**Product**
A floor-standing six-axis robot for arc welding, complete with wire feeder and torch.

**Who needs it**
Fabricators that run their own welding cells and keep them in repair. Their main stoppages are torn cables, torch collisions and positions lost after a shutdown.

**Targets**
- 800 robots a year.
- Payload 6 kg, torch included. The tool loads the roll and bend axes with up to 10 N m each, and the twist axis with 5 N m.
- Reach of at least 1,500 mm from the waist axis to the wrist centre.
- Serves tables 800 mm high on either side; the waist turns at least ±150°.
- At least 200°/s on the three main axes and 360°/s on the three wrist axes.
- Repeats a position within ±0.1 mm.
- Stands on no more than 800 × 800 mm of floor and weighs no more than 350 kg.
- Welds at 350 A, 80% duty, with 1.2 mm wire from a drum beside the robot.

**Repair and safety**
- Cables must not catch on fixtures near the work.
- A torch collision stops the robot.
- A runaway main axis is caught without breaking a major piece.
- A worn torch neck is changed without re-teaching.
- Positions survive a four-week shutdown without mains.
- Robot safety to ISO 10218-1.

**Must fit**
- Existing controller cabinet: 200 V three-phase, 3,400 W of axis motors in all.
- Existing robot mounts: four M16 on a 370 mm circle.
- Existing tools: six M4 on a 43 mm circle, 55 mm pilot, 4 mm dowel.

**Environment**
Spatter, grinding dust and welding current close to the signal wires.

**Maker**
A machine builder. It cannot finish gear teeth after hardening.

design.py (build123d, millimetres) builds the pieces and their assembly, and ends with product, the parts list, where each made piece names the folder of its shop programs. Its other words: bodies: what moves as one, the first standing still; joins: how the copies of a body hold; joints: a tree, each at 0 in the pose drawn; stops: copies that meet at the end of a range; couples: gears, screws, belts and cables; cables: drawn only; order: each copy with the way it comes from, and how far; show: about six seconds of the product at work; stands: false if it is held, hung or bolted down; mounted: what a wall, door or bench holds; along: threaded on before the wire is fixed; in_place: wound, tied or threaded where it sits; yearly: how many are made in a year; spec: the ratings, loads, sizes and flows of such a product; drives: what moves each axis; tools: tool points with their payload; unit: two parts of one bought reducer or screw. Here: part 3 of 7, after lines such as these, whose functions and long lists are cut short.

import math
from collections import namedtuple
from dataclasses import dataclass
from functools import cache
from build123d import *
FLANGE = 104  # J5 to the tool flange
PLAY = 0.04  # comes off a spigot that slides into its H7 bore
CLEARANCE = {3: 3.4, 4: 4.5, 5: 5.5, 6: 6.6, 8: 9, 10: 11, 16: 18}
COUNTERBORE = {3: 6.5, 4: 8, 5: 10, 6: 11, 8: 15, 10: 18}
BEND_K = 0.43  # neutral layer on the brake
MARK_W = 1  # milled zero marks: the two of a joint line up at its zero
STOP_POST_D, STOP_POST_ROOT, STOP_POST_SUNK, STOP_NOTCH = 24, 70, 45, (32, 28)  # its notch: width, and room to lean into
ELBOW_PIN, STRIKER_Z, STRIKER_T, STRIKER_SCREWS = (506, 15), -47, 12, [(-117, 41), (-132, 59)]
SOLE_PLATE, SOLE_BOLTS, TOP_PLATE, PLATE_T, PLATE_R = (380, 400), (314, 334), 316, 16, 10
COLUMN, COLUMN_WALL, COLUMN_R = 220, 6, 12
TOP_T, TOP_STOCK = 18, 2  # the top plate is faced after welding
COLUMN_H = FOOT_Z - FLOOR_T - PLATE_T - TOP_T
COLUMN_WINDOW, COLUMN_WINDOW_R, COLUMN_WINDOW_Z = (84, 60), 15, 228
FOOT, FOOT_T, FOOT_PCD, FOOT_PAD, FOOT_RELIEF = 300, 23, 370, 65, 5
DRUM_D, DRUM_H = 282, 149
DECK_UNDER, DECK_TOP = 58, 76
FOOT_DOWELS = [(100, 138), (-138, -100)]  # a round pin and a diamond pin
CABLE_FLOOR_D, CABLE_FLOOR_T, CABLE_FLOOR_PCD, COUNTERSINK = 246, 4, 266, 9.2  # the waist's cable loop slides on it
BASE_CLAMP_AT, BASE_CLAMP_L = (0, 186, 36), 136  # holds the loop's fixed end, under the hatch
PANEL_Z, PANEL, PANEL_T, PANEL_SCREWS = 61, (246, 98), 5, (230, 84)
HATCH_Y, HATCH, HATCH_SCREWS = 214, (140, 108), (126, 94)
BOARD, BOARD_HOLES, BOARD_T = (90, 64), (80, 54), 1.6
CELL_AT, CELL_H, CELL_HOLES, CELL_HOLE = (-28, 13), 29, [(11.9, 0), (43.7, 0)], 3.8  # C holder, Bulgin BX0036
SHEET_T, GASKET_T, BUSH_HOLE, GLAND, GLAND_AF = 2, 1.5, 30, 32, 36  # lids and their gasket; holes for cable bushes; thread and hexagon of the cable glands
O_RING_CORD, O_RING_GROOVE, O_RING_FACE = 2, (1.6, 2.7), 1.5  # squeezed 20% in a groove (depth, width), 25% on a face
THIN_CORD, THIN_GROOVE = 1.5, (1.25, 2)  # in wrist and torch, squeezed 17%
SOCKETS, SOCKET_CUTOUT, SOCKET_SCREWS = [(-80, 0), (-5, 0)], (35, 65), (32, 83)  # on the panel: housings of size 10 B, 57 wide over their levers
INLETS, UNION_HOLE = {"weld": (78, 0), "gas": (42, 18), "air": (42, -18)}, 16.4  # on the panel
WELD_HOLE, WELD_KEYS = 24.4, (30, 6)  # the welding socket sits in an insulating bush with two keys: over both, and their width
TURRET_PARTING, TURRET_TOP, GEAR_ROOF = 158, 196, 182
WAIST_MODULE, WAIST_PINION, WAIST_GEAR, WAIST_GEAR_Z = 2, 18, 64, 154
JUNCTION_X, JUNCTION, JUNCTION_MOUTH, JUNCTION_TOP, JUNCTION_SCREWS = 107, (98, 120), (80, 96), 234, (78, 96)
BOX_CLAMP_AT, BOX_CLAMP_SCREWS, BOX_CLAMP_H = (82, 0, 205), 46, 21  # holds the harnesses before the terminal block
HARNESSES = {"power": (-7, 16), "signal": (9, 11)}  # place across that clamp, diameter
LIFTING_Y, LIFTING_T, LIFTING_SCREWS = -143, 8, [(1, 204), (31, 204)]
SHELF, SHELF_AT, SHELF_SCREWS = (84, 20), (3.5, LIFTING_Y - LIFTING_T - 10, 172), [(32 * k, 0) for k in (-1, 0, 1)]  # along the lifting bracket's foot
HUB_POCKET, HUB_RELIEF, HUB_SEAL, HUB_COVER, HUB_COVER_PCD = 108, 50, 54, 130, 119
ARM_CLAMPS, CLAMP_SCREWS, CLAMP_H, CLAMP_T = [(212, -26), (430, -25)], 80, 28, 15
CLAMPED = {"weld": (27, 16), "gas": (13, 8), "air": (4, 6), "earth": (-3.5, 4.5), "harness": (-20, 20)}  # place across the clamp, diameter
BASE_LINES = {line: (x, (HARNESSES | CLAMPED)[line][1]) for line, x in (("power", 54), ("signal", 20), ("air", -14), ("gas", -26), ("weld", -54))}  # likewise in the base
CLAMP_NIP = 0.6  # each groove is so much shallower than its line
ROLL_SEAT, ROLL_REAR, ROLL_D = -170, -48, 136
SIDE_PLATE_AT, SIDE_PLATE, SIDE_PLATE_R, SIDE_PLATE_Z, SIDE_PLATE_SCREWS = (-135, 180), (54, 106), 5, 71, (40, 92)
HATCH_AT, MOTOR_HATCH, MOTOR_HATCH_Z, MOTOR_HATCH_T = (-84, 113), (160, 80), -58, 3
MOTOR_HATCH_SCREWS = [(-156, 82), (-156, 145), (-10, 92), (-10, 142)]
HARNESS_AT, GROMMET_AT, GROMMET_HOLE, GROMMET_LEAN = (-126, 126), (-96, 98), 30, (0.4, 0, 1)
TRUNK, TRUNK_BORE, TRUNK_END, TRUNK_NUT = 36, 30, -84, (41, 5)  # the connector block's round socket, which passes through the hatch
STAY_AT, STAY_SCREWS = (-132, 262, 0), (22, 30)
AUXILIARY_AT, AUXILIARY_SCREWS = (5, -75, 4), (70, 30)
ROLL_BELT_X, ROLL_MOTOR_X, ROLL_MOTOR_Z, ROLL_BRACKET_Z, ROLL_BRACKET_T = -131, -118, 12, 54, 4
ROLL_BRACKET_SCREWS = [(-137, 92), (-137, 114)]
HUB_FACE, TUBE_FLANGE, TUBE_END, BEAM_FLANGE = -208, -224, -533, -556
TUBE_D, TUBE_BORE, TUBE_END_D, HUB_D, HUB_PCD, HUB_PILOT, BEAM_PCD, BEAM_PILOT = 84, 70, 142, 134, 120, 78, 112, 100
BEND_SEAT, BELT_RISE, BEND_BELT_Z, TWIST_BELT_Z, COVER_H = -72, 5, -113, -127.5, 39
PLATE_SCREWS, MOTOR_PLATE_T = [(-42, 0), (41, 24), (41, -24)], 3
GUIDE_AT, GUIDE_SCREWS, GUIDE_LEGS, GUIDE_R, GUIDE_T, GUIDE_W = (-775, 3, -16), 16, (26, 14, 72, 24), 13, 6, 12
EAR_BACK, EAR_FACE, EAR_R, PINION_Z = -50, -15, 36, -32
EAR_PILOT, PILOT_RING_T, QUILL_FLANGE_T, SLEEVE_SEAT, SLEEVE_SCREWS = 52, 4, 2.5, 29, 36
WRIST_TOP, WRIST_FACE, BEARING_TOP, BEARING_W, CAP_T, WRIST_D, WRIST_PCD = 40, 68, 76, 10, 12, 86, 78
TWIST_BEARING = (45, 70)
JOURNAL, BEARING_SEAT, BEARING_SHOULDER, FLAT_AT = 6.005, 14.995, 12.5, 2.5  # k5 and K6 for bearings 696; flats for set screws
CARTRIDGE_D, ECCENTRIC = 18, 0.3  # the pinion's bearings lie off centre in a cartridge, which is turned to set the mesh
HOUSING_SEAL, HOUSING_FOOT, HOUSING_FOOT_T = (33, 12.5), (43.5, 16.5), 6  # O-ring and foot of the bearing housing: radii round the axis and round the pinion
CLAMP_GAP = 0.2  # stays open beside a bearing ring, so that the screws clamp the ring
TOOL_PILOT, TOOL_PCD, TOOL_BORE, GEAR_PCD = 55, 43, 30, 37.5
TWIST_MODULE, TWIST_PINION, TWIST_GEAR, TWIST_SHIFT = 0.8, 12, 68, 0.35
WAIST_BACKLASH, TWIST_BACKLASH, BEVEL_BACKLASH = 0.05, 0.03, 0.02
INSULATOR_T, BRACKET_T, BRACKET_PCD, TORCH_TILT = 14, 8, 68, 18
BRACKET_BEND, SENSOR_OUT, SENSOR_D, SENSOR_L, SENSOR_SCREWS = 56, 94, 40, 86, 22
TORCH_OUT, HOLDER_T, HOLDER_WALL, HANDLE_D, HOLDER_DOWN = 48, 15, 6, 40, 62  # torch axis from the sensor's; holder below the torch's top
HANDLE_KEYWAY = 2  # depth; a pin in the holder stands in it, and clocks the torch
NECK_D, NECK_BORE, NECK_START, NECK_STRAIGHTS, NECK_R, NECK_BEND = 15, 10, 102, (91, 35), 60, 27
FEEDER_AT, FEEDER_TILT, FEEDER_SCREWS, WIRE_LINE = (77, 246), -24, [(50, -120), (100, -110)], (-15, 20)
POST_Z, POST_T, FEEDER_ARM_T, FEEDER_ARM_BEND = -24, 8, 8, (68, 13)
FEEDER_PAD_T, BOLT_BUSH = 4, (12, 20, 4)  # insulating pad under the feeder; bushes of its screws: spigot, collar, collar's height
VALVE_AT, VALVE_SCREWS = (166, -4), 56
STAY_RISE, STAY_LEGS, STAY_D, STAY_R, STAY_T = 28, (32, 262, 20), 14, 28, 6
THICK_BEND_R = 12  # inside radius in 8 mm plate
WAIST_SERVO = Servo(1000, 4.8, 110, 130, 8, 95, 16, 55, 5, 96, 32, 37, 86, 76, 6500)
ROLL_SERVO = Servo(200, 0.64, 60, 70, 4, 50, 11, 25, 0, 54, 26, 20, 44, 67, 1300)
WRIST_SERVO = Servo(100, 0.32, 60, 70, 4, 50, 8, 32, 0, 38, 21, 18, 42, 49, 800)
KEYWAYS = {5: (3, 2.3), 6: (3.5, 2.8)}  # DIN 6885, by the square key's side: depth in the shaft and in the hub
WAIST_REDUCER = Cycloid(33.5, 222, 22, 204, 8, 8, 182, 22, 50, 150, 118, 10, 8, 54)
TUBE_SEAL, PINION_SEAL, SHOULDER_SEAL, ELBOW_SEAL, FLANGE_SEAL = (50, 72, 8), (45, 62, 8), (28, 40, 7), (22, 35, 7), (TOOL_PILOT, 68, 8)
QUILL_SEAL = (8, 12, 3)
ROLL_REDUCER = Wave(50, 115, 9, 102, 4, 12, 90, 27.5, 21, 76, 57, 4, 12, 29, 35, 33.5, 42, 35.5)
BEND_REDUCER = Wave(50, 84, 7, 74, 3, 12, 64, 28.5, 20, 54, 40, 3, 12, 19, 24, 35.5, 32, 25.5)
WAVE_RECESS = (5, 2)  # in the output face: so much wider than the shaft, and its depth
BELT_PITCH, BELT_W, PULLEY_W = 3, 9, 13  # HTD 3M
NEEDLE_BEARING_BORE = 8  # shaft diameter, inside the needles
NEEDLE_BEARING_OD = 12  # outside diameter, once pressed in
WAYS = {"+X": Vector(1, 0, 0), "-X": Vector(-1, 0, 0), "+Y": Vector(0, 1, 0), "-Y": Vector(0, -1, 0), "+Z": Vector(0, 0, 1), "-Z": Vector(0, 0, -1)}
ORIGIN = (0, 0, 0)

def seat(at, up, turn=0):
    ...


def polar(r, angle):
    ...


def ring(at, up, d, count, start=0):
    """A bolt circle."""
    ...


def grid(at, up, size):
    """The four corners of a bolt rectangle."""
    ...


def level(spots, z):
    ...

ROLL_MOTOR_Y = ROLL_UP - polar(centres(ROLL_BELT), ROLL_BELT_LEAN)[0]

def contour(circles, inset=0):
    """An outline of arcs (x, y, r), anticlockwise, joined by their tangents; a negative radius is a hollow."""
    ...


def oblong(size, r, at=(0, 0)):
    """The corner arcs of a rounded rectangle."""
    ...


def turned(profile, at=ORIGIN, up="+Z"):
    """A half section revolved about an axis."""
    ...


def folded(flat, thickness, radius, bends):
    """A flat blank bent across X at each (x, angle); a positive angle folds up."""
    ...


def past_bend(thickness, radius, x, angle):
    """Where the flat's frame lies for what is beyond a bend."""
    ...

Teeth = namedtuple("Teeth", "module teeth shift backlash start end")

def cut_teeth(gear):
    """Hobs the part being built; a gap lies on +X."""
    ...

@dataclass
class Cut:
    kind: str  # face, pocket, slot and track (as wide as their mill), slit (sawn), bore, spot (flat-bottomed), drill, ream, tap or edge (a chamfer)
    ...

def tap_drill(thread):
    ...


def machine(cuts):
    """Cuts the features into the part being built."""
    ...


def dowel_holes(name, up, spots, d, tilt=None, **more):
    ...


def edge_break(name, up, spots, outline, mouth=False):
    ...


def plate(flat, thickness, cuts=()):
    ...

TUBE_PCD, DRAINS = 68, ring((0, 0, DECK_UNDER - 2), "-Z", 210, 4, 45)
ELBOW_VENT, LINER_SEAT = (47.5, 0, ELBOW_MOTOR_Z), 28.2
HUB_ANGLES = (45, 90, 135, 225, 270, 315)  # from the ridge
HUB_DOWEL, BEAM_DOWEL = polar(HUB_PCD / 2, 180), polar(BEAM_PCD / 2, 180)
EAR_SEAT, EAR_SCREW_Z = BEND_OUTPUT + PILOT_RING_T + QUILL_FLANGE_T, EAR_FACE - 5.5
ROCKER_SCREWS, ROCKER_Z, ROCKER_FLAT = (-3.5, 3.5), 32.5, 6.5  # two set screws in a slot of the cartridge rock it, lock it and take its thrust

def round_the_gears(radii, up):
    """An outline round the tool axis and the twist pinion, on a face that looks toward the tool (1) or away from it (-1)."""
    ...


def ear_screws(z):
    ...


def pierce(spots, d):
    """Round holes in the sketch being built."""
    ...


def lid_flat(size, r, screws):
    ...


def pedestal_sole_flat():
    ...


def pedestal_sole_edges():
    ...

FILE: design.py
def make_pedestal_sole():
    return plate(pedestal_sole_flat(), PLATE_T, pedestal_sole_edges())


def pedestal_column_cuts():
    opening = Cut("pocket", "cable opening", "-Y", [(0, -COLUMN / 2, COLUMN_WINDOW_Z)], COLUMN_WINDOW, COLUMN_WALL + 0.5, r=COLUMN_WINDOW_R)
    return [opening, edge_break(opening.name, opening.up, opening.spots, oblong(COLUMN_WINDOW, COLUMN_WINDOW_R), mouth=True)]


def make_pedestal_column():
    with BuildPart() as column:
        with BuildSketch():
            RectangleRounded(COLUMN, COLUMN, COLUMN_R)
            RectangleRounded(COLUMN - 2 * COLUMN_WALL, COLUMN - 2 * COLUMN_WALL, COLUMN_R - COLUMN_WALL, mode=Mode.SUBTRACT)
        extrude(amount=COLUMN_H)
        machine(pedestal_column_cuts())
    return column.part


def pedestal_top_flat():
    with BuildSketch() as flat:
        RectangleRounded(TOP_PLATE, TOP_PLATE, PLATE_R)
        Circle(60, mode=Mode.SUBTRACT)
    return flat.sketch

def pedestal_top_cuts():
    return [Cut("face", "seat of the robot", "+Z", [(0, 0, TOP_T)], (TOP_PLATE + 2, TOP_PLATE + 2), over=TOP_STOCK), dowel_holes("foot dowels", "+Z", level(FOOT_DOWELS, TOP_T), 8)]


def pedestal_top_holes():
    return [Cut("tap", "the robot's foot screws", "+Z", ring((0, 0, TOP_T), "+Z", FOOT_PCD, 4, 45), 16, TOP_T, through=True)]


def pedestal_top_edges():
    return [edge_break(name, up, [(0, 0, z)], oblong((TOP_PLATE, TOP_PLATE), PLATE_R)) for name, up, z in (("underside", "-Z", 0), ("seat of the robot", "+Z", TOP_T))]


def make_pedestal_top():
    return plate(pedestal_top_flat(), TOP_T + TOP_STOCK, pedestal_top_cuts() + pedestal_top_holes() + pedestal_top_edges())


# ======== Lids, plates and brackets


def cable_floor_flat():
    with BuildSketch() as flat:
        Circle(CABLE_FLOOR_D / 2)
        for angle in (0, 90):
            SlotCenterToCenter(CABLE_FLOOR_PCD, 22, rotation=angle)  # ears
        pierce([(x, y) for x, y, _ in DRAINS], 8)
    return flat.sketch


def cable_floor_cuts():
    return [Cut("drill", "screw holes", "-Z", ring(ORIGIN, "-Z", CABLE_FLOOR_PCD, 4), CLEARANCE[4], CABLE_FLOOR_T, through=True)]


def make_cable_floor():
    with BuildPart() as floor:
        extrude(cable_floor_flat(), CABLE_FLOOR_T, dir=(0, 0, 1))
        with Locations(*cable_floor_cuts()[0].seats()):
            CounterSinkHole(CLEARANCE[4] / 2, COUNTERSINK / 2, counter_sink_angle=90)
    return floor.part


def connector_panel_flat():
    with BuildSketch() as flat:
        RectangleRounded(*PANEL, 5)
        pierce(grid(ORIGIN, "+Z", PANEL_SCREWS), CLEARANCE[5])
        pierce([INLETS["weld"]], WELD_HOLE)
        with Locations(INLETS["weld"]):
            RectangleRounded(WELD_KEYS[0] + 0.4, WELD_KEYS[1] + 0.2, 0.8, mode=Mode.SUBTRACT)
        pierce([INLETS["gas"], INLETS["air"]], UNION_HOLE)
        with Locations(*SOCKETS):
            RectangleRounded(*SOCKET_CUTOUT, 2, mode=Mode.SUBTRACT)
    return flat.sketch


def socket_screws(z):
    return [spot for x, y in SOCKETS for spot in grid((x, y, z), "+Z", SOCKET_SCREWS)]


def connector_panel_cuts():
    return [Cut("tap", "socket screws", "+Z", socket_screws(PANEL_T), 4, PANEL_T, through=True)]


def make_connector_panel():
    return plate(connector_panel_flat(), PANEL_T, connector_panel_cuts())


def battery_hatch_flat():
    with BuildSketch() as flat:
        add(lid_flat(HATCH, 8, HATCH_SCREWS))
        pierce(grid(ORIGIN, "+Z", BOARD_HOLES), 4.2)  # for clinch standoffs
    return flat.sketch


def make_battery_hatch():
    return plate(battery_hatch_flat(), SHEET_T)


def make_battery_board():
    with BuildPart() as board:
        with BuildSketch():
            Rectangle(*BOARD)
            pierce(grid(ORIGIN, "+Z", BOARD_HOLES), 3.2)
            pierce([Vector(CELL_AT) + Vector(hole) for hole in CELL_HOLES], CELL_HOLE)
        extrude(amount=BOARD_T)
    return board.part


def junction_lid_flat():
    return lid_flat(JUNCTION, 24, JUNCTION_SCREWS)


def make_junction_lid():
    return plate(junction_lid_flat(), SHEET_T)


def lid_gasket_flat():
    with BuildSketch() as flat:
        add(junction_lid_flat())
        RectangleRounded(*JUNCTION_MOUTH, 15, mode=Mode.SUBTRACT)
    return flat.sketch


def make_lid_gasket():
    return plate(lid_gasket_flat(), GASKET_T)


def lifting_bracket_flat():
    with BuildSketch() as flat:
        add(contour([(-36, 170, 3), (43, 170, 3), (66, 262, -20), (44, 327, 28), (-29, 244, 10)]))
        pierce([(44, 327)], 28)  # for a shackle
        pierce([(16, 189)], 20)
        pierce(LIFTING_SCREWS, CLEARANCE[6])
        pierce(grid((7, 219, 0), "+Z", (58, 58)), 6.6)
    return flat.sketch


def make_lifting_bracket():
    return plate(lifting_bracket_flat(), LIFTING_T)


def bracket_shelf_flat():
    with BuildSketch() as flat:
        RectangleRounded(*SHELF, 2)
    return flat.sketch


def bracket_shelf_cuts():
    return [Cut("tap", "screws", "-Z", level(SHELF_SCREWS, 0), 6, LIFTING_T, through=True)]


def make_bracket_shelf():
    return plate(bracket_shelf_flat(), LIFTING_T, bracket_shelf_cuts())


def elbow_striker_flat():
    """The upper arm's stop pin meets its lower edge; at the other end of the range it meets the rim of the hatch."""
    with BuildSketch() as flat:
        add(contour([(-142, 36, 14), (-111, 27, 5), (-114, 62, 8), (-153, 64, 6)]))
        pierce(STRIKER_SCREWS, CLEARANCE[8])
    return flat.sketch


def make_elbow_striker():
    return plate(elbow_striker_flat(), STRIKER_T)


def hub_cover_flat():
    with BuildSketch() as flat:
        Circle(HUB_COVER / 2)
        pierce(ring(ORIGIN, "+Z", HUB_COVER_PCD, 4, 45), CLEARANCE[4])
    return flat.sketch


def make_hub_cover():
    return plate(hub_cover_flat(), SHEET_T)


def side_plate_flat():
    with BuildSketch() as flat:
        add(lid_flat(SIDE_PLATE, SIDE_PLATE_R, SIDE_PLATE_SCREWS))
        with Locations((-SIDE_PLATE[0] / 2, -22)):
            RectangleRounded(18, 20, 3, mode=Mode.SUBTRACT)
    return flat.sketch


def side_plate_cuts():
    return [Cut("tap", "screws for a cable tie", "+Z", level([(-1, 28), (9, 28)], SHEET_T), 3, SHEET_T, through=True)]


def make_side_plate():
    return plate(side_plate_flat(), SHEET_T, side_plate_cuts())


def motor_hatch_flat(grommet_hole=GROMMET_HOLE):
    """With its slit grommet out, the hatch slides back along welding cable and hoses."""
    with BuildSketch() as flat:
        with Locations(HATCH_AT):
            RectangleRounded(*MOTOR_HATCH, 8)
        pierce(MOTOR_HATCH_SCREWS, CLEARANCE[4])
        pierce([HARNESS_AT], TRUNK + 0.6)
        pierce([GROMMET_AT], grommet_hole)
    return flat.sketch


def make_motor_hatch():
    return plate(motor_hatch_flat(), MOTOR_HATCH_T)


def hatch_gasket_flat():
    """It seals on the housing's rim and on the collar of the harness socket."""
    return motor_hatch_flat(GROMMET_HOLE + 6)


def make_hatch_gasket():
    return plate(hatch_gasket_flat(), GASKET_T)


def motor_plate_flat():
    with BuildSketch() as flat:
        Polygon((-49, -8), (-33, -8), (-33, -31), (48, -31), (48, -11), (32, -11), (32, 11), (48, 11), (48, 31), (-33, 31), (-33, 8), (-49, 8), align=None)
        fillet(flat.vertices(), 5)
        Circle(WRIST_SERVO.spigot / 2 + 0.2, mode=Mode.SUBTRACT)
        pierce(ring(ORIGIN, "+Z", WRIST_SERVO.pcd, 4, 45), CLEARANCE[4])
        with Locations(*PLATE_SCREWS):
            SlotOverall(7, CLEARANCE[4], mode=Mode.SUBTRACT)  # the plate slides to tension the belt
    return flat.sketch


def make_motor_plate():
    return plate(motor_plate_flat(), MOTOR_PLATE_T)


ROLL_BRACKET_ALLOWANCE = math.pi / 2 * ROLL_BRACKET_T * (1 + BEND_K)
ROLL_BRACKET_BEND = (ROLL_BRACKET_Z - ROLL_MOTOR_Z - 2 * ROLL_BRACKET_T + ROLL_BRACKET_ALLOWANCE / 2, 90)


def roll_bracket_flat():
    end = ROLL_BRACKET_BEND[0] + ROLL_BRACKET_ALLOWANCE / 2 + 19
    with BuildSketch() as flat:
        add(contour([(-26, -26, 5), (end - 10, -21, 10), (end - 10, 21, 10), (-26, 26, 5)]))
        Circle(ROLL_SERVO.spigot / 2 + 0.2, mode=Mode.SUBTRACT)
        pierce(ring(ORIGIN, "+Z", ROLL_SERVO.pcd, 4, 45), CLEARANCE[4])
    return flat.sketch


def roll_bracket_cuts():
    return [Cut("tap", "bracket screws", "+X", [(ROLL_BRACKET_Z - ROLL_MOTOR_Z, y - ROLL_MOTOR_Y, ROLL_MOTOR_X - x) for x, y in ROLL_BRACKET_SCREWS], 4, ROLL_BRACKET_T, through=True)]


def make_roll_bracket():
    with BuildPart() as bracket:
        add(folded(roll_bracket_flat(), ROLL_BRACKET_T, ROLL_BRACKET_T, [ROLL_BRACKET_BEND]))
        machine(roll_bracket_cuts())
    return bracket.part


Clamp = namedtuple("Clamp", "lines screws length height")
CABLE_CLAMP, HARNESS_CLAMP = Clamp(CLAMPED, CLAMP_SCREWS, CLAMP_SCREWS + 14, CLAMP_H), Clamp(HARNESSES, BOX_CLAMP_SCREWS, BOX_CLAMP_SCREWS + 14, BOX_CLAMP_H)
BASE_CLAMP = Clamp(BASE_LINES, CLAMP_SCREWS, BASE_CLAMP_L, CLAMP_H)


def clamp_cuts(clamp):
    return [
        *[Cut("pocket", f"groove for the {name} line", "+Z", [(q, 0, 0)], (d, CLAMP_T + 10), d - CLAMP_NIP, r=min(d / 2 - 0.3, 2.7)) for name, (q, d) in clamp.lines.items()],
        Cut("drill", "screw holes", "+Z", ring(ORIGIN, "+Z", clamp.screws, 2), CLEARANCE[5], clamp.height, through=True),
    ]


def clamp_block(clamp):
    with BuildPart() as part:
        Box(clamp.length, CLAMP_T, clamp.height, align=(Align.CENTER, Align.CENTER, Align.MAX))
        machine(clamp_cuts(clamp))
    return part.part


def make_cable_clamp():
    return clamp_block(CABLE_CLAMP)


def make_base_clamp():
    return clamp_block(BASE_CLAMP)


def make_harness_clamp():
    return clamp_block(HARNESS_CLAMP)


FEEDER_ARM = seat(AUXILIARY_AT, "+Y") * Pos(0, 0, -FEEDER_ARM_T)


def feeder_arm_flat():
    with BuildSketch() as flat:
        add(contour(oblong((242, 70), 6, (75, 0))))
        pierce(grid(ORIGIN, "+Z", AUXILIARY_SCREWS), CLEARANCE[8])
    return flat.sketch


def make_feeder_arm():
    return folded(feeder_arm_flat(), FEEDER_ARM_T, THICK_BEND_R, [FEEDER_ARM_BEND])


ON_FEEDER = Pos(FEEDER_AT) * Rot(0, 0, FEEDER_TILT)


def feeder_screws(z):
    return [(ON_FEEDER * Pos(x, y, z)).position for x, y in FEEDER_SCREWS]


def valve_screws(z):
    return ring((*VALVE_AT, z), "+Z", VALVE_SCREWS, 2, 90)


def feeder_post_flat():
    slope = FEEDER_ARM * past_bend(FEEDER_ARM_T, THICK_BEND_R, *FEEDER_ARM_BEND)
    foot = [tuple((slope * Pos(x, 0, FEEDER_ARM_T)).position)[:2] for x in (138, 188)]
    with BuildSketch() as flat:
        Polygon(*foot, (192, 40), (180, 100), (140, 136), (60, 140), (50, 100), (146, 88), align=None)
        fillet(flat.vertices().filter_by(lambda v: v.Y > 0), 8)
        pierce(feeder_screws(0), BOLT_BUSH[0] + 0.4)
    return flat.sketch


def feeder_post_cuts():
    return [Cut("tap", "valve block screws", "+Z", valve_screws(POST_T), 4, POST_T, through=True)]


def make_feeder_post():
    return plate(feeder_post_flat(), POST_T, feeder_post_cuts())


def feeder_pad_flat():
    with BuildSketch() as flat:
        add(contour([(24, -130, 8), (44, -132, 14), (112, -108, 17), (150, -52, 10), (26, -60, 10)]))
        pierce(FEEDER_SCREWS, BOLT_BUSH[0] + 0.4)
    return flat.sketch


def make_feeder_pad():
    return plate(feeder_pad_flat(), FEEDER_PAD_T)


def stay_foot_flat():
    with BuildSketch() as flat:
        RectangleRounded(58, 46, 4)
        pierce(grid((10, 0, 0), "+Z", STAY_SCREWS), CLEARANCE[5])
    return flat.sketch


def make_stay_foot():
    return plate(stay_foot_flat(), STAY_T)


def bent_path(legs, radius, angles):
    """The centre line of a rod or tube that starts along +X and bends in the XY plane."""
    at, heading = Vector(), Vector(1, 0)
    with BuildLine() as path:
        for length, angle in zip(legs, [*angles, 0]):
            at = Line(at, at + heading * length) @ 1
            if angle:
                at = JernArc(at, heading, radius, angle) @ 1
                heading = heading.rotate(Axis.Z, angle)
    return path.wire()


def cable_guide_cuts():
    return [Cut("drill", "screw holes", "-Y", ring((GUIDE_LEGS[0] / 2, -GUIDE_T / 2, 0), "-Y", GUIDE_SCREWS, 2), CLEARANCE[4], GUIDE_T + 1, through=True)]


def make_cable_guide():
    with BuildPart() as guide:
        with BuildSketch(Plane.YZ):
            Rectangle(GUIDE_T, GUIDE_W)
        sweep(path=bent_path(GUIDE_LEGS, GUIDE_R, 3 * [90]))
        machine(cable_guide_cuts())
    return guide.part


STAY_PATH = bent_path(STAY_LEGS, STAY_R, (STAY_RISE, -STAY_RISE))


def make_stay_rod():
    with BuildPart() as rod:
        with BuildSketch(Plane.YZ):
            Circle(STAY_D / 2)
        sweep(path=STAY_PATH)
    return rod.part


STAY_EYE_UP = 38


def stay_eye_flat():
    with BuildSketch() as flat:
        add(contour([(0, 0, 14), (0, 28, 20), (0, 54, 20), (0, 28, 20)]))
        Circle(STAY_D / 2 + 0.1, mode=Mode.SUBTRACT)
        with Locations((0, STAY_EYE_UP)):
            SlotOverall(48, 24, rotation=90, mode=Mode.SUBTRACT)
    return flat.sketch


def make_stay_eye():
    return plate(stay_eye_flat(), STAY_T)


# ======== Turned pieces: half sections as (diameter, z, chamfer)

Band = namedtuple("Band", "d start end")  # a groove, knurl or thread


def cut_groove(groove):
    add(turned([(groove.d, groove.start), (2 * groove.d, groove.start), (2 * groove.d, groove.end), (groove.d, groove.end)]), mode=Mode.SUBTRACT)


def lathe_piece(profile, cuts=(), teeth=None, groove=None, back_groove=None):
    with BuildPart() as piece:
        add(turned(profile))
        for band in filter(None, (groove, back_groove)):
            cut_groove(band)
        if teeth:
            cut_teeth(teeth)
        machine(cuts)
    return piece.part


def tip_diameter(gear):
    return gear.module * (gear.teeth + 2 + 2 * gear.shift)


def o_ring_groove(bore, z, groove=O_RING_GROOVE):
    return Band(bore - 2 * groove[0], z - groove[1] / 2, z + groove[1] / 2)


def seal_lead_in(d, z, toward=1):
    """The corners of a DIN 3760 lead-in, from the end of a shaft at z."""
    return [(d - 3, z), (d, z + 3.2 * toward)][::toward]


TUBE_O_RING_Z, WAIST_BORE, TUBE_ENDS = 26, 44, (-5, TURRET_TOP - 3 - DECK_UNDER)
TUBE_GROOVE = o_ring_groove(WAIST_REDUCER.bore, TUBE_O_RING_Z)
CABLE_TUBE = [(WAIST_BORE, TUBE_ENDS[0], 0.5), (80, TUBE_ENDS[0], 0.5), (80, 0), (WAIST_REDUCER.bore - PLAY, 0), (WAIST_REDUCER.bore - PLAY, 32, 1), (TUBE_SEAL[0], 32), (TUBE_SEAL[0], TUBE_ENDS[1], 1.5),
              (WAIST_BORE, TUBE_ENDS[1], 0.5)]
# A flared bush in each end keeps the twisting lines off the steel
TUBE_BUSH = [(41, -12, 0.4), (WAIST_BORE + 0.1, -12, 0.4), (WAIST_BORE + 0.1, 0), (TUBE_SEAL[0], 0), (TUBE_SEAL[0], 3, 0.5), (46, 3), (42.6, 1.3), (41, -1.5)]


def cable_tube_cuts():
    return [Cut("drill", "screw holes", "-Z", ring((0, 0, TUBE_ENDS[0]), "-Z", TUBE_PCD, 4, 45), CLEARANCE[5], 5, through=True)]


def make_cable_tube():
    return lathe_piece(CABLE_TUBE, cable_tube_cuts(), groove=TUBE_GROOVE)


def make_tube_bush():
    return lathe_piece(TUBE_BUSH)


STOP_POST = [(0, -STOP_POST_SUNK), (STOP_POST_D - PLAY, -STOP_POST_SUNK, 1), (STOP_POST_D - PLAY, DRUM_H - STOP_POST_ROOT, 1), (0, DRUM_H - STOP_POST_ROOT)]


def make_stop_post():
    return lathe_piece(STOP_POST)


CENTRE_TEETH, CENTRE_BORE, SLEEVE_PCD = Teeth(WAIST_MODULE, WAIST_GEAR, 0, WAIST_BACKLASH, 0, 18), 58, 69
CENTRE_GEAR = [(CENTRE_BORE, 0, 0.6), (tip_diameter(CENTRE_TEETH), 0), (tip_diameter(CENTRE_TEETH), 18), (104, 18, 1), (104, 10), (CENTRE_BORE, 10, 0.6)]


def centre_gear_cuts():
    return [Cut("drill", "screw holes", "-Z", ring(ORIGIN, "-Z", SLEEVE_PCD, 6), CLEARANCE[5], 10, through=True)]


def make_centre_gear():
    return lathe_piece(CENTRE_GEAR, centre_gear_cuts(), CENTRE_TEETH)


PINION_TEETH, PINION_HUB, PINION_L, KEYWAY_TO = Teeth(WAIST_MODULE, WAIST_PINION, 0, WAIST_BACKLASH, 0, 20), PINION_SEAL[0], 57, WAIST_SERVO.shaft / 2 + KEYWAYS[WAIST_SERVO.key][1]
PINION_NECK = Band(30, PINION_TEETH.end, 41)  # the hob runs out here; the teeth pass through the seal, so the motor lifts off with its pinion
WAIST_PINION_BLANK = [(26, 0, 0.5), (tip_diameter(PINION_TEETH), 0), (tip_diameter(PINION_TEETH), PINION_NECK.end), (PINION_HUB, PINION_NECK.end, 1.5), (PINION_HUB, PINION_L, 1),
                      (WAIST_SERVO.shaft, PINION_L, 0.5), (WAIST_SERVO.shaft, 7), (26, 7)]


def make_waist_pinion():
    with BuildPart() as pinion:
        add(turned(WAIST_PINION_BLANK))
        cut_groove(PINION_NECK)
        cut_teeth(PINION_TEETH)
        Box(KEYWAY_TO, WAIST_SERVO.key, PINION_L, align=(Align.MIN, Align.CENTER, Align.MIN), mode=Mode.SUBTRACT)
    return pinion.part


HUB_L, HUB_SCREW_Z = ROLL_SEAT - HUB_FACE, ROLL_REDUCER.out + 11.5
BUSH_D, BUSH_START, BUSH_STEP, BUSH_END = ROLL_REDUCER.shaft + WAVE_RECESS[0], ROLL_REDUCER.out - WAVE_RECESS[1], 30, 36
ROLL_HUB = [(118, 1, 0.5), (HUB_D, 1, 1), (HUB_D, HUB_L, 0.4), (HUB_PILOT - PLAY, HUB_L), (HUB_PILOT - PLAY, HUB_L + 3, 0.6), (32, HUB_L + 3, 1), (32, BUSH_END + 0.1),
            (BUSH_D, BUSH_END + 0.1), (BUSH_D, ROLL_REDUCER.out, 0.6), (93, ROLL_REDUCER.out), (93, 15), (118, 15)]


def roll_hub_cuts():
    spots = ring((0, 0, HUB_SCREW_Z), "+Z", ROLL_REDUCER.hub_pcd, ROLL_REDUCER.hub_count)
    return [
        Cut("spot", "counterbores", "+Z", spots, COUNTERBORE[4], over=HUB_L + 3 - HUB_SCREW_Z),
        Cut("drill", "output screws", "+Z", spots, CLEARANCE[4], HUB_SCREW_Z - ROLL_REDUCER.out, through=True),
        Cut("tap", "tube screws", "+Z", [(*polar(HUB_PCD / 2, angle), HUB_L) for angle in HUB_ANGLES], 6, 16),
        dowel_holes("dowel", "+Z", [(*HUB_DOWEL, HUB_L)], 6),
        Cut("slot", "zero mark", "-Z", [(HUB_D / 2 - 2, 0, 1)], (7, MARK_W), 2),
    ]


def make_roll_hub():
    return lathe_piece(ROLL_HUB, roll_hub_cuts())


# The liner keeps the cables off the reducer's fast hollow shaft; it is shut in between the power junction and the bush, which also centres the hub
LINER_D, LINER_WALL, LINER_L = 28, 1, ROLL_REAR - ROLL_SEAT + BUSH_STEP - 0.5
LINER_BUSH = [(36.5, BUSH_START), (BUSH_D - PLAY, BUSH_START, 0.4), (BUSH_D - PLAY, BUSH_END, 0.6), (LINER_D - 2 * LINER_WALL, BUSH_END, 2), (LINER_D - 2 * LINER_WALL, BUSH_STEP), (LINER_SEAT, BUSH_STEP),
              (LINER_SEAT, ROLL_REDUCER.out + 2, 0.8), (36.5, ROLL_REDUCER.out + 2)]


def make_liner_bush():
    return lathe_piece(LINER_BUSH)


def make_roll_liner():
    with BuildPart() as liner:
        with BuildSketch():
            Circle(LINER_D / 2)
            Circle(LINER_D / 2 - LINER_WALL, mode=Mode.SUBTRACT)
        extrude(amount=LINER_L)
    return liner.part


# Both shafts of the twist drive are measured from the bevel gears' apex
QUILL_BEARINGS, PINION_BEARINGS, SMALL_BEARING_W = (24, 81), (21, 37.7), 5
SETTING_RING = (6.1, 8, 3)  # picked by its length, it sets the mesh of a bevel gear
DRIVE_FLAT = 2  # from the axis: the twist pulley has a D bore
BEVEL_PINION_SCREW, BEVEL_WHEEL_SCREW, PULLEY_SCREW = 17.5, 14, PINION_Z - TWIST_BELT_Z
QUILL_FACE, QUILL_END = PINION_Z - EAR_SEAT, QUILL_BEARINGS[1] + SMALL_BEARING_W + 0.5
QUILL_BORE, QUILL_SEAL_Z = 10.5, QUILL_BEARINGS[0] + SMALL_BEARING_W + QUILL_SEAL[2] + 1.5  # a lip seal behind the first bearing keeps the grease from the belts
QUILL = [(BEARING_SEAT, QUILL_FACE, 0.4), (EAR_PILOT - PLAY, QUILL_FACE, 0.4), (EAR_PILOT - PLAY, QUILL_FACE + QUILL_FLANGE_T, 0.4), (18, QUILL_FACE + QUILL_FLANGE_T), (18, QUILL_END, 0.4), (BEARING_SEAT, QUILL_END, 0.4),
         (BEARING_SEAT, QUILL_BEARINGS[1]), (BEARING_SHOULDER, QUILL_BEARINGS[1]), (BEARING_SHOULDER, QUILL_BEARINGS[1] - 1), (QUILL_BORE, QUILL_BEARINGS[1] - 1), (QUILL_BORE, QUILL_SEAL_Z), (QUILL_SEAL[1], QUILL_SEAL_Z),
         (QUILL_SEAL[1], QUILL_BEARINGS[0] + SMALL_BEARING_W, 0.4), (BEARING_SEAT, QUILL_BEARINGS[0] + SMALL_BEARING_W)]
RING_SPIGOT = BEND_REDUCER.shaft + WAVE_RECESS[0] - PLAY
PILOT_RING = [(25, -1.8), (RING_SPIGOT, -1.8, 0.4), (RING_SPIGOT, 0), (EAR_PILOT - PLAY, 0, 0.4), (EAR_PILOT - PLAY, PILOT_RING_T, 0.3), (25, PILOT_RING_T, 0.5)]
CROSS_SHAFT = [(0, 8.5), (JOURNAL, 8.5, 0.4), (JOURNAL, QUILL_BEARINGS[0] + SMALL_BEARING_W), (QUILL_SEAL[0], QUILL_BEARINGS[0] + SMALL_BEARING_W), (QUILL_SEAL[0], QUILL_BEARINGS[1], 0.4), (JOURNAL, QUILL_BEARINGS[1]),
               (JOURNAL, PULLEY_SCREW + PULLEY_W / 2, 0.4), (0, PULLEY_SCREW + PULLEY_W / 2)]


def ear_screw_holes(z, thickness, up=1):
    return [Cut("drill", "ear screws", "-Z", [(x, up * y, z) for x, y, _ in ear_screws(0)], CLEARANCE[3], thickness, through=True)]


def flats(*places):
    return [Cut("pocket", "flats for set screws", "+X", [(FLAT_AT, 0, z) for z in places], (12, 5), over=1, r=2)]


def quill_cuts():
    return ear_screw_holes(QUILL_FACE, QUILL_FLANGE_T, -1)


def make_quill():
    return lathe_piece(QUILL, quill_cuts())


def pilot_ring_cuts():
    return ear_screw_holes(0, PILOT_RING_T)


def make_pilot_ring():
    return lathe_piece(PILOT_RING, pilot_ring_cuts())


def cross_shaft_cuts():
    return flats(BEVEL_PINION_SCREW) + [Cut("pocket", "flat that drives the pulley", "+X", [(DRIVE_FLAT, 0, PULLEY_SCREW + 2)], (12, PULLEY_W + 4), over=1.1, r=2)]


def make_cross_shaft():
    return lathe_piece(CROSS_SHAFT, cross_shaft_cuts())


TWIST_PINION_TEETH = Teeth(TWIST_MODULE, TWIST_PINION, TWIST_SHIFT, TWIST_BACKLASH, 51, 61)
TWIST_PINION_BLANK = [(0, 6.5), (JOURNAL, 6.5, 0.4), (JOURNAL, PINION_BEARINGS[0] + SMALL_BEARING_W), (NEEDLE_BEARING_BORE, PINION_BEARINGS[0] + SMALL_BEARING_W, 0.3), (NEEDLE_BEARING_BORE, 51),
                      (tip_diameter(TWIST_PINION_TEETH), 51), (tip_diameter(TWIST_PINION_TEETH), 61), (0, 61)]
# At the twist's peak the needle bearing takes 1.1 kN of its static 4.05, and the ball bearing 0.34 kN of its 0.52
CARTRIDGE_START, CARTRIDGE_END = PINION_BEARINGS[0], WRIST_FACE - 20
CARTRIDGE = [(0, CARTRIDGE_START), (CARTRIDGE_D - 0.02, CARTRIDGE_START, 0.3), (CARTRIDGE_D - 0.02, CARTRIDGE_END, 0.3), (0, CARTRIDGE_END)]


def twist_pinion_cuts():
    return flats(BEVEL_WHEEL_SCREW)


def make_twist_pinion():
    return lathe_piece(TWIST_PINION_BLANK, twist_pinion_cuts(), TWIST_PINION_TEETH)

def pinion_cartridge_cuts():
    start, end = [[(0, -ECCENTRIC, z)] for z in (CARTRIDGE_START, CARTRIDGE_END)]
    return [
        Cut("drill", "way for the shaft", "-Z", start, NEEDLE_BEARING_BORE + 1, CARTRIDGE_END - CARTRIDGE_START, through=True),
        Cut("bore", "seat of the ball bearing", "-Z", start, BEARING_SEAT, SMALL_BEARING_W, fit=True),
        Cut("spot", "relief for its inner ring", "-Z", start, BEARING_SHOULDER, SMALL_BEARING_W + 1),
        Cut("bore", "seat of the needle bearing", "+Z", end, NEEDLE_BEARING_OD - 0.03, CARTRIDGE_END - PINION_BEARINGS[1], fit=True),
        Cut("pocket", "slot for the set screws", "+X", [(ROCKER_FLAT, 0, ROCKER_Z)], (CARTRIDGE_D, 4.1), over=CARTRIDGE_D / 2 - ROCKER_FLAT, r=1.6),
    ]


def make_pinion_cartridge():
    return lathe_piece(CARTRIDGE, pinion_cartridge_cuts())


TWIST_GEAR_TEETH = Teeth(TWIST_MODULE, TWIST_GEAR, -TWIST_SHIFT, TWIST_BACKLASH, 52, 60)
TWIST_GEAR_BLANK = [(44.5, 52, 0.4), (tip_diameter(TWIST_GEAR_TEETH), 52), (tip_diameter(TWIST_GEAR_TEETH), 60), (50, 60), (50, BEARING_TOP, 0.4), (TWIST_BEARING[0] + PLAY, BEARING_TOP, 0.4),
                    (TWIST_BEARING[0] + PLAY, BEARING_TOP - 2 - CLAMP_GAP), (TOOL_BORE + 1, BEARING_TOP - 2 - CLAMP_GAP), (TOOL_BORE + 1, 60, 0.4), (44.5, 60)]
GEAR_BOLTS = ring((0, 0, TWIST_GEAR_TEETH.end), "-Z", GEAR_PCD, 6)


def twist_gear_cuts():
    return [Cut("drill", "screw holes", "-Z", GEAR_BOLTS, CLEARANCE[3], 14, through=True)]


def make_twist_gear():
    return lathe_piece(TWIST_GEAR_BLANK, twist_gear_cuts(), TWIST_GEAR_TEETH)


BEARING_END = BEARING_TOP + BEARING_W
CAP_FACE, CAP_END, CAP_SCREW_Z = BEARING_END + 1.5, BEARING_END + CAP_T, 92
FOOT_BLANK = 2 * (HOUSING_FOOT[1] - PINION_Z) + 1
BEARING_HOUSING = [(53, WRIST_FACE - 3, 0.4), (60 - PLAY, WRIST_FACE - 3, 0.5), (60 - PLAY, WRIST_FACE), (FOOT_BLANK, WRIST_FACE), (FOOT_BLANK, WRIST_FACE + HOUSING_FOOT_T), (WRIST_D, WRIST_FACE + HOUSING_FOOT_T),
                   (WRIST_D, CAP_FACE - CLAMP_GAP, 0.5), (TWIST_BEARING[1], CAP_FACE - CLAMP_GAP, 0.5), (TWIST_BEARING[1], BEARING_TOP), (62, BEARING_TOP), (62, BEARING_TOP - 1.5), (53, BEARING_TOP - 1.5)]
SEAL_CAP = [(61, BEARING_END, 0.4), (TWIST_BEARING[1] - PLAY, BEARING_END, 0.4), (TWIST_BEARING[1] - PLAY, CAP_FACE), (WRIST_D, CAP_FACE, 0.5), (WRIST_D, CAP_END, 0.4),
            (FLANGE_SEAL[1], CAP_END, 0.5), (FLANGE_SEAL[1], CAP_END - 8.5), (61, CAP_END - 8.5)]
TOOL_FLANGE = [(TOOL_BORE, BEARING_TOP - 2, 1), (TWIST_BEARING[0] - 0.01, BEARING_TOP - 2, 0.6), (TWIST_BEARING[0] - 0.01, BEARING_END), *seal_lead_in(TOOL_PILOT, BEARING_END), (TOOL_PILOT, FLANGE, 1), (TOOL_BORE, FLANGE, 0.5)]
DOWEL_AT = polar(TOOL_PCD / 2, 30)


def bearing_housing_cuts():
    mill = 12
    return [
        Cut("track", "outline of the foot", "-Z", [(0, 0, WRIST_FACE)], mill, HOUSING_FOOT_T + 0.5, path=round_the_gears([r + mill / 2 for r in HOUSING_FOOT], -1)),
        Cut("drill", "screw holes", "-Z", ring((0, 0, WRIST_FACE), "-Z", WRIST_PCD, 6), CLEARANCE[3], CAP_FACE - WRIST_FACE, through=True),
    ]


def make_bearing_housing():
    return lathe_piece(BEARING_HOUSING, bearing_housing_cuts())


CAP_BOLTS = ring((0, 0, CAP_SCREW_Z), "+Z", WRIST_PCD, 6)


def seal_cap_cuts():
    return [
        Cut("spot", "counterbores", "+Z", CAP_BOLTS, 6, over=CAP_END - CAP_SCREW_Z),
        Cut("drill", "screw holes", "+Z", CAP_BOLTS, CLEARANCE[3], CAP_SCREW_Z - CAP_FACE, through=True),
        Cut("slot", "zero mark", "+Z", [(0, WRIST_D / 2 - 3, CAP_END)], (MARK_W, 8), 1),
    ]


def seal_cap_holes():
    return [Cut("tap", "screw for a spatter guard", "+Y", [(0, WRIST_D / 2, CAP_SCREW_Z + 1)], 3, 6, tilt=Rot(0, 0, angle)) for angle in (-45, 45)]


def make_seal_cap():
    return lathe_piece(SEAL_CAP, seal_cap_cuts() + seal_cap_holes())


def tool_flange_cuts():
    return [
        Cut("tap", "gear screws", "-Z", ring((0, 0, BEARING_TOP - 2), "-Z", GEAR_PCD, 6, -180 / TWIST_GEAR), 3, 7.5),
        Cut("tap", "tool screws", "+Z", ring((0, 0, FLANGE), "+Z", TOOL_PCD, 6), 4, 10),
        Cut("ream", "dowel hole", "+Z", [(*DOWEL_AT, FLANGE)], 4, 6),
        Cut("slot", "zero mark", "+Z", [(0, TOOL_PILOT / 2 - 3, FLANGE)], (MARK_W, 7), 0.5),
    ]


def make_tool_flange():
    return lathe_piece(TOOL_FLANGE, tool_flange_cuts())


# The sleeve keeps the cables off the turning flange; one O-ring runs in the flange's bore and one sits in the wrist body, to hold back the gears' grease
SLEEVE_O_RING_Z, SPIGOT_O_RING_Z = 80, WRIST_TOP + 3.5
SLEEVE_GROOVE, SPIGOT_GROOVE = o_ring_groove(TOOL_BORE, SLEEVE_O_RING_Z, THIN_GROOVE), o_ring_groove(SLEEVE_SEAT, SPIGOT_O_RING_Z, THIN_GROOVE)
CABLE_SLEEVE = [(24, WRIST_TOP, 1), (SLEEVE_SEAT - 0.1, WRIST_TOP, 0.4), (SLEEVE_SEAT - 0.1, WRIST_FACE - 20), (44, WRIST_FACE - 20), (44, WRIST_FACE - 18), (TOOL_BORE - 0.4, WRIST_FACE - 18), (TOOL_BORE - 0.4, FLANGE - 4, 0.8), (24, FLANGE - 4, 0.6)]


def cable_sleeve_cuts():
    return [Cut("drill", "screw holes", "-Z", ring((0, 0, WRIST_FACE - 20), "-Z", SLEEVE_SCREWS, 2), CLEARANCE[3], 2, through=True)]


def make_cable_sleeve():
    return lathe_piece(CABLE_SLEEVE, cable_sleeve_cuts(), groove=SLEEVE_GROOVE, back_groove=SPIGOT_GROOVE)


# ======== Torch

INSULATOR = [(TOOL_PILOT + PLAY, -5, 0.6), (WRIST_D, -5, 2), (WRIST_D, INSULATOR_T, 1), (TOOL_BORE, INSULATOR_T, 0.5), (TOOL_BORE, 0), (TOOL_PILOT + PLAY, 0)]
INSULATOR_BOLTS = ring((0, 0, 8), "+Z", TOOL_PCD, 6)
BRACKET_DOWELS = [polar(BRACKET_PCD / 2, angle) for angle in (0, 160)]  # a round pin and a diamond pin, which fit one way only
SENSOR_DOWELS = [polar(SENSOR_SCREWS / 2, angle) for angle in (0, 180)]  # a round pin and a diamond pin in each of its ends
BRACKET_REAM_SHORT = 0.5  # leaves a sound floor under the dowel holes in the bracket
SENSOR_SEAT = past_bend(BRACKET_T, THICK_BEND_R, BRACKET_BEND, TORCH_TILT) * Pos(SENSOR_OUT, 0, BRACKET_T)
SLIT, HOLDER_EARS, PINCH_OUT = 1.5, (25, 38), 29  # the holder's ears and screw lie on its far side


def insulator_cuts():
    return [
        Cut("spot", "counterbores", "+Z", INSULATOR_BOLTS, COUNTERBORE[4], over=INSULATOR_T - 8),
        Cut("drill", "flange screws", "+Z", INSULATOR_BOLTS, CLEARANCE[4], 8, through=True),
        Cut("ream", "dowel hole", "-Z", [(*DOWEL_AT, 0)], 4.05, 4.5),
        Cut("tap", "bracket screws", "+Z", ring((0, 0, INSULATOR_T), "+Z", BRACKET_PCD, 4, 45), 5, 14.5),
        dowel_holes("bracket dowels", "+Z", [(-x, -y, INSULATOR_T) for x, y in BRACKET_DOWELS], 4),
    ]


def make_insulator():
    return lathe_piece(INSULATOR, insulator_cuts())


def torch_bracket_flat():
    with BuildSketch() as flat:
        Circle(WRIST_D / 2 - 1)
        with Locations((SENSOR_OUT / 2, 0)):
            SlotCenterToCenter(SENSOR_OUT, SENSOR_D + 4)
        Circle(TOOL_BORE / 2, mode=Mode.SUBTRACT)
        pierce(ring(ORIGIN, "+Z", BRACKET_PCD, 4, 45) + ring((SENSOR_OUT, 0, 0), "+Z", SENSOR_SCREWS, 2, 90), 5.8)
    return flat.sketch


def torch_bracket_cuts():
    return [dowel_holes("insulator dowels", "-Z", level(BRACKET_DOWELS, 0), 4, short=BRACKET_REAM_SHORT),
            dowel_holes("sensor dowels", "+Z", level(SENSOR_DOWELS, 0), 4, SENSOR_SEAT, short=BRACKET_REAM_SHORT)]


def make_torch_bracket():
    with BuildPart() as bracket:
        add(folded(torch_bracket_flat(), BRACKET_T, THICK_BEND_R, [(BRACKET_BEND, TORCH_TILT)]))
        machine(torch_bracket_cuts())
    return bracket.part


def torch_holder_flat():
    with BuildSketch() as flat:
        add(contour([(0, 0, SENSOR_D / 2), (TORCH_OUT, 0, HANDLE_D / 2 + HOLDER_WALL)]))
        with Locations((TORCH_OUT, HOLDER_EARS[1] / 2)):
            RectangleRounded(*HOLDER_EARS, 2)
        pierce([(TORCH_OUT, 0)], HANDLE_D - 3)
    return flat.sketch


def torch_holder_cuts():
    return [
        Cut("bore", "eye for the handle", "+Z", [(TORCH_OUT, 0, HOLDER_T)], HANDLE_D, HOLDER_T + 0.5, cored=HANDLE_D - 4, fit=True),
        Cut("drill", "sensor screws", "+Z", ring((0, 0, HOLDER_T), "+Z", SENSOR_SCREWS, 2, 90), CLEARANCE[5], HOLDER_T, through=True),
        dowel_holes("sensor dowels", "-Z", level(SENSOR_DOWELS, 0), 4),
        Cut("slit", "slit", "+X", [(TORCH_OUT + SLIT / 2, HANDLE_D / 2 + 30, HOLDER_T / 2)], (63, 2 * 63 + HOLDER_T), SLIT),
        Cut("ream", "key", "+X", [(TORCH_OUT + HANDLE_D / 2 + HOLDER_WALL, 0, HOLDER_T / 2)], 3.98, HOLDER_WALL + 0.5, through=True),
    ]


def pinch_holes(up, heads, ear, thread, length):
    """Across a slit: clear through the ear under the head, and tapped beyond."""
    return [Cut("drill", "pinch screws", up, heads, CLEARANCE[thread], ear, through=True),
            Cut("tap", "pinch screws", up, [Vector(head) - WAYS[up] * (ear + SLIT) for head in heads], thread, length, through=True)]


def torch_holder_holes():
    ear = (HOLDER_EARS[0] - SLIT) / 2
    return pinch_holes("+X", [(TORCH_OUT + HOLDER_EARS[0] / 2, PINCH_OUT, HOLDER_T / 2)], ear, 6, ear)


def make_torch_holder():
    return plate(torch_holder_flat(), HOLDER_T, torch_holder_cuts() + torch_holder_holes())


# The body is pressed and pinned in its handle; its slit end clamps the neck's keyed plug, and passes the current all round it
TORCH_L, HANDLE_TOP, TORCH_HEAD, HEAD_L, BODY_D, BODY_L = 132, 48, 42, 34, 32, 98
WIRE_BORE, JUMPER_OUT, GAS_WAY_Z, PIN_Z, CONDUIT_O_RING_Z = 10, 13.5, 26, 6, 14
SHANK_D, SHANK_START, NECK_O_RING_Z, KEY_Z, KEY_L, PLUG_D, PLUG_END = 16, 63, 67, 94.5, 6, 21, 114
NECK_SCREWS = [(11, 5.5, z) for z in (83, 93)]
WIRE_MOUTH, NOSE = Band(11, 0, 9.5), Band(14, SHANK_START, 72)  # both bores are stepped, so that the O-rings pass screw hole and slit untouched
NECK_GROOVE = o_ring_groove(NOSE.d, NECK_O_RING_Z, THIN_GROOVE)
TORCH_BODY = [(WIRE_MOUTH.d, 0, 0.5), (TORCH_HEAD, 0, 0.4), (TORCH_HEAD, HEAD_L), (BODY_D + 0.05, HEAD_L), (BODY_D + 0.05, 58), (BODY_D - 0.3, 60), (BODY_D - 0.3, BODY_L, 0.5), (SHANK_D, BODY_L, 0.8),
              (SHANK_D, NOSE.end), (NOSE.d, NOSE.end - 2), (NOSE.d, NOSE.start - 1), (WIRE_BORE, NOSE.start - 1), (WIRE_BORE, WIRE_MOUTH.end + 1.5), (WIRE_MOUTH.d, WIRE_MOUTH.end)]
TORCH_HANDLE = [(TORCH_HEAD + 0.1, 0, 0.5), (HANDLE_TOP, 0, 1), (HANDLE_TOP, HOLDER_DOWN), (HANDLE_D - PLAY, HOLDER_DOWN), (HANDLE_D - PLAY, BODY_L), (29, TORCH_L), (PLUG_D + 1, TORCH_L), (PLUG_D + 1, BODY_L + 1),
                (BODY_D, BODY_L + 1), (BODY_D, HEAD_L, 0.5), (TORCH_HEAD + 0.1, HEAD_L)]
NECK_PLUG = [(8, NOSE.start, 1), (NOSE.d - 0.1, NOSE.start, 0.6), (NOSE.d - 0.1, NOSE.end + 0.5), (SHANK_D - PLAY, NOSE.end + 0.5, 0.4), (SHANK_D - PLAY, BODY_L), (PLUG_D, BODY_L), (PLUG_D, PLUG_END, 0.5),
             (NECK_D + 0.1, PLUG_END, 0.3), (NECK_D + 0.1, NECK_START), (8, NECK_START)]


def round_the_head(d, side):
    return WAYS[side] * d / 2 + Vector(0, 0, PIN_Z)


def torch_body_cuts():
    return [
        Cut("spot", "seats of the pinch screws", "+Y", NECK_SCREWS, COUNTERBORE[4], over=10),
        Cut("pocket", "keyway", "+Y", [(0, BODY_D / 2, KEY_Z + 3)], (4.02, 12), 9, r=1.6),
        Cut("slit", "slit", "+Y", [(SHANK_D / 2 + 18.5, SLIT / 2, BODY_L + 2)], (40, 76), SLIT),
    ]


def torch_body_holes():
    return [
        Cut("drill", "gas way from the jumper", "-Z", [(JUMPER_OUT, 0, 0)], 6, GAS_WAY_Z + 3),
        Cut("tap", "jumper nipple", "-Z", [(JUMPER_OUT, 0, 0)], 12, 14),
        Cut("drill", "gas way to the wire bore", "-X", [(-TORCH_HEAD / 2, 0, GAS_WAY_Z)], tap_drill(4), TORCH_HEAD / 2 + JUMPER_OUT),
        Cut("tap", "plug of the gas way", "-X", [(-TORCH_HEAD / 2, 0, GAS_WAY_Z)], 4, 7),
        Cut("tap", "conduit screw", "+Y", [round_the_head(TORCH_HEAD, "+Y")], 4, 17, through=True),
        *[Cut("ream", "handle pin", side, [round_the_head(TORCH_HEAD, side)], 3.98, 7.5) for side in ("-X", "-Y")],
        *pinch_holes("+Y", NECK_SCREWS, NECK_SCREWS[0][1] - SLIT / 2, 4, 13),
    ]


def make_torch_body():
    return lathe_piece(TORCH_BODY, torch_body_cuts() + torch_body_holes())


def torch_handle_cuts():
    return [
        Cut("spot", "ways to the pinch screws", "+Y", [(x, 4, z) for x, _, z in NECK_SCREWS], COUNTERBORE[4], over=16),
        Cut("spot", "way to the conduit screw", "+Y", [round_the_head(HANDLE_TOP, "+Y")], 5, 4),
        Cut("pocket", "keyway", "+X", [(HANDLE_D / 2, 0, HOLDER_DOWN + 30)], (4.02, 52), HANDLE_KEYWAY, r=1.6),
        *[Cut("ream", "pin", side, [round_the_head(HANDLE_TOP, side)], 4, 4, through=True) for side in ("-X", "-Y")],
    ]


def make_torch_handle():
    return lathe_piece(TORCH_HANDLE, torch_handle_cuts())


def neck_plug_cuts():
    return [Cut("ream", "key", "+Y", [(0, SHANK_D / 2, KEY_Z)], 3.98, 5, through=True)]


def make_neck_plug():
    return lathe_piece(NECK_PLUG, neck_plug_cuts(), groove=NECK_GROOVE)


NECK_PATH = bent_path(NECK_STRAIGHTS, NECK_R, (NECK_BEND,))


def bent_tube(d, bore, path):
    with BuildPart() as tube:
        with BuildSketch(Plane.YZ):
            Circle(d / 2)
            Circle(bore / 2, mode=Mode.SUBTRACT)
        sweep(path=path)
    return tube.part


def make_torch_neck():
    return bent_tube(NECK_D, NECK_BORE, NECK_PATH)


DIFFUSER_L, NOZZLE_L, NOZZLE_SEAT, NOZZLE_THREAD, NOZZLE_PITCH = 42, 74, 2, Band(12, 5, 18), 1
DIFFUSER = [(5, -10), (NECK_BORE - 0.1, -10, 0.5), (NECK_BORE - 0.1, 0), (NECK_D, 0), (NECK_D, NOZZLE_SEAT), (NOZZLE_THREAD.d, NOZZLE_SEAT), (NOZZLE_THREAD.d, NOZZLE_THREAD.end, 0.4), (10.6, NOZZLE_THREAD.end),
            (10.6, DIFFUSER_L, 0.4), (5, DIFFUSER_L)]


def diffuser_cuts():
    return [
        Cut("drill", "way for the liner, and the gas round it", "-Z", [(0, 0, -10)], 5.5, 38),
        Cut("tap", "contact tip", "+Z", [(0, 0, DIFFUSER_L)], 6, 10, cored=5),
        Cut("drill", "gas holes", "+X", [(5.3, 0, 24)], 2.5, 10.6, through=True),
    ]


def make_diffuser():
    return lathe_piece(DIFFUSER, diffuser_cuts())


# ======== Bought: servo motors, with the shaft along +Z from the mounting face and the sockets toward -Y

COLLAR = 6  # the shaft's shoulder, ahead of the mounting face


def flange_t(servo):
    return servo.square // 10


def servo_body(servo, z0, z1):
    with BuildPart() as body:
        with BuildSketch(Plane.XY.offset(z0)) as section:
            RegularPolygon(servo.square / 2, 8, major_radius=False, rotation=22.5)
            fillet(section.vertices(), servo.square / 5)
        extrude(amount=z1 - z0)
        chamfer(body.faces().sort_by(Axis.Z)[0].edges(), servo.square / 50)
    return body.part


def servo_case_cuts(servo):
    spots = ring(ORIGIN, "+Z", servo.pcd, 4, 45)
    return [Cut("drill", "flange", "+Z", spots, CLEARANCE[servo.screw], flange_t(servo), through=True) if servo.key else Cut("tap", "flange", "+Z", spots, servo.screw, flange_t(servo), through=True)]


def power_socket(servo):
    return (0, -servo.square / 2 - (12 if servo.square > 60 else 7), -servo.socket)
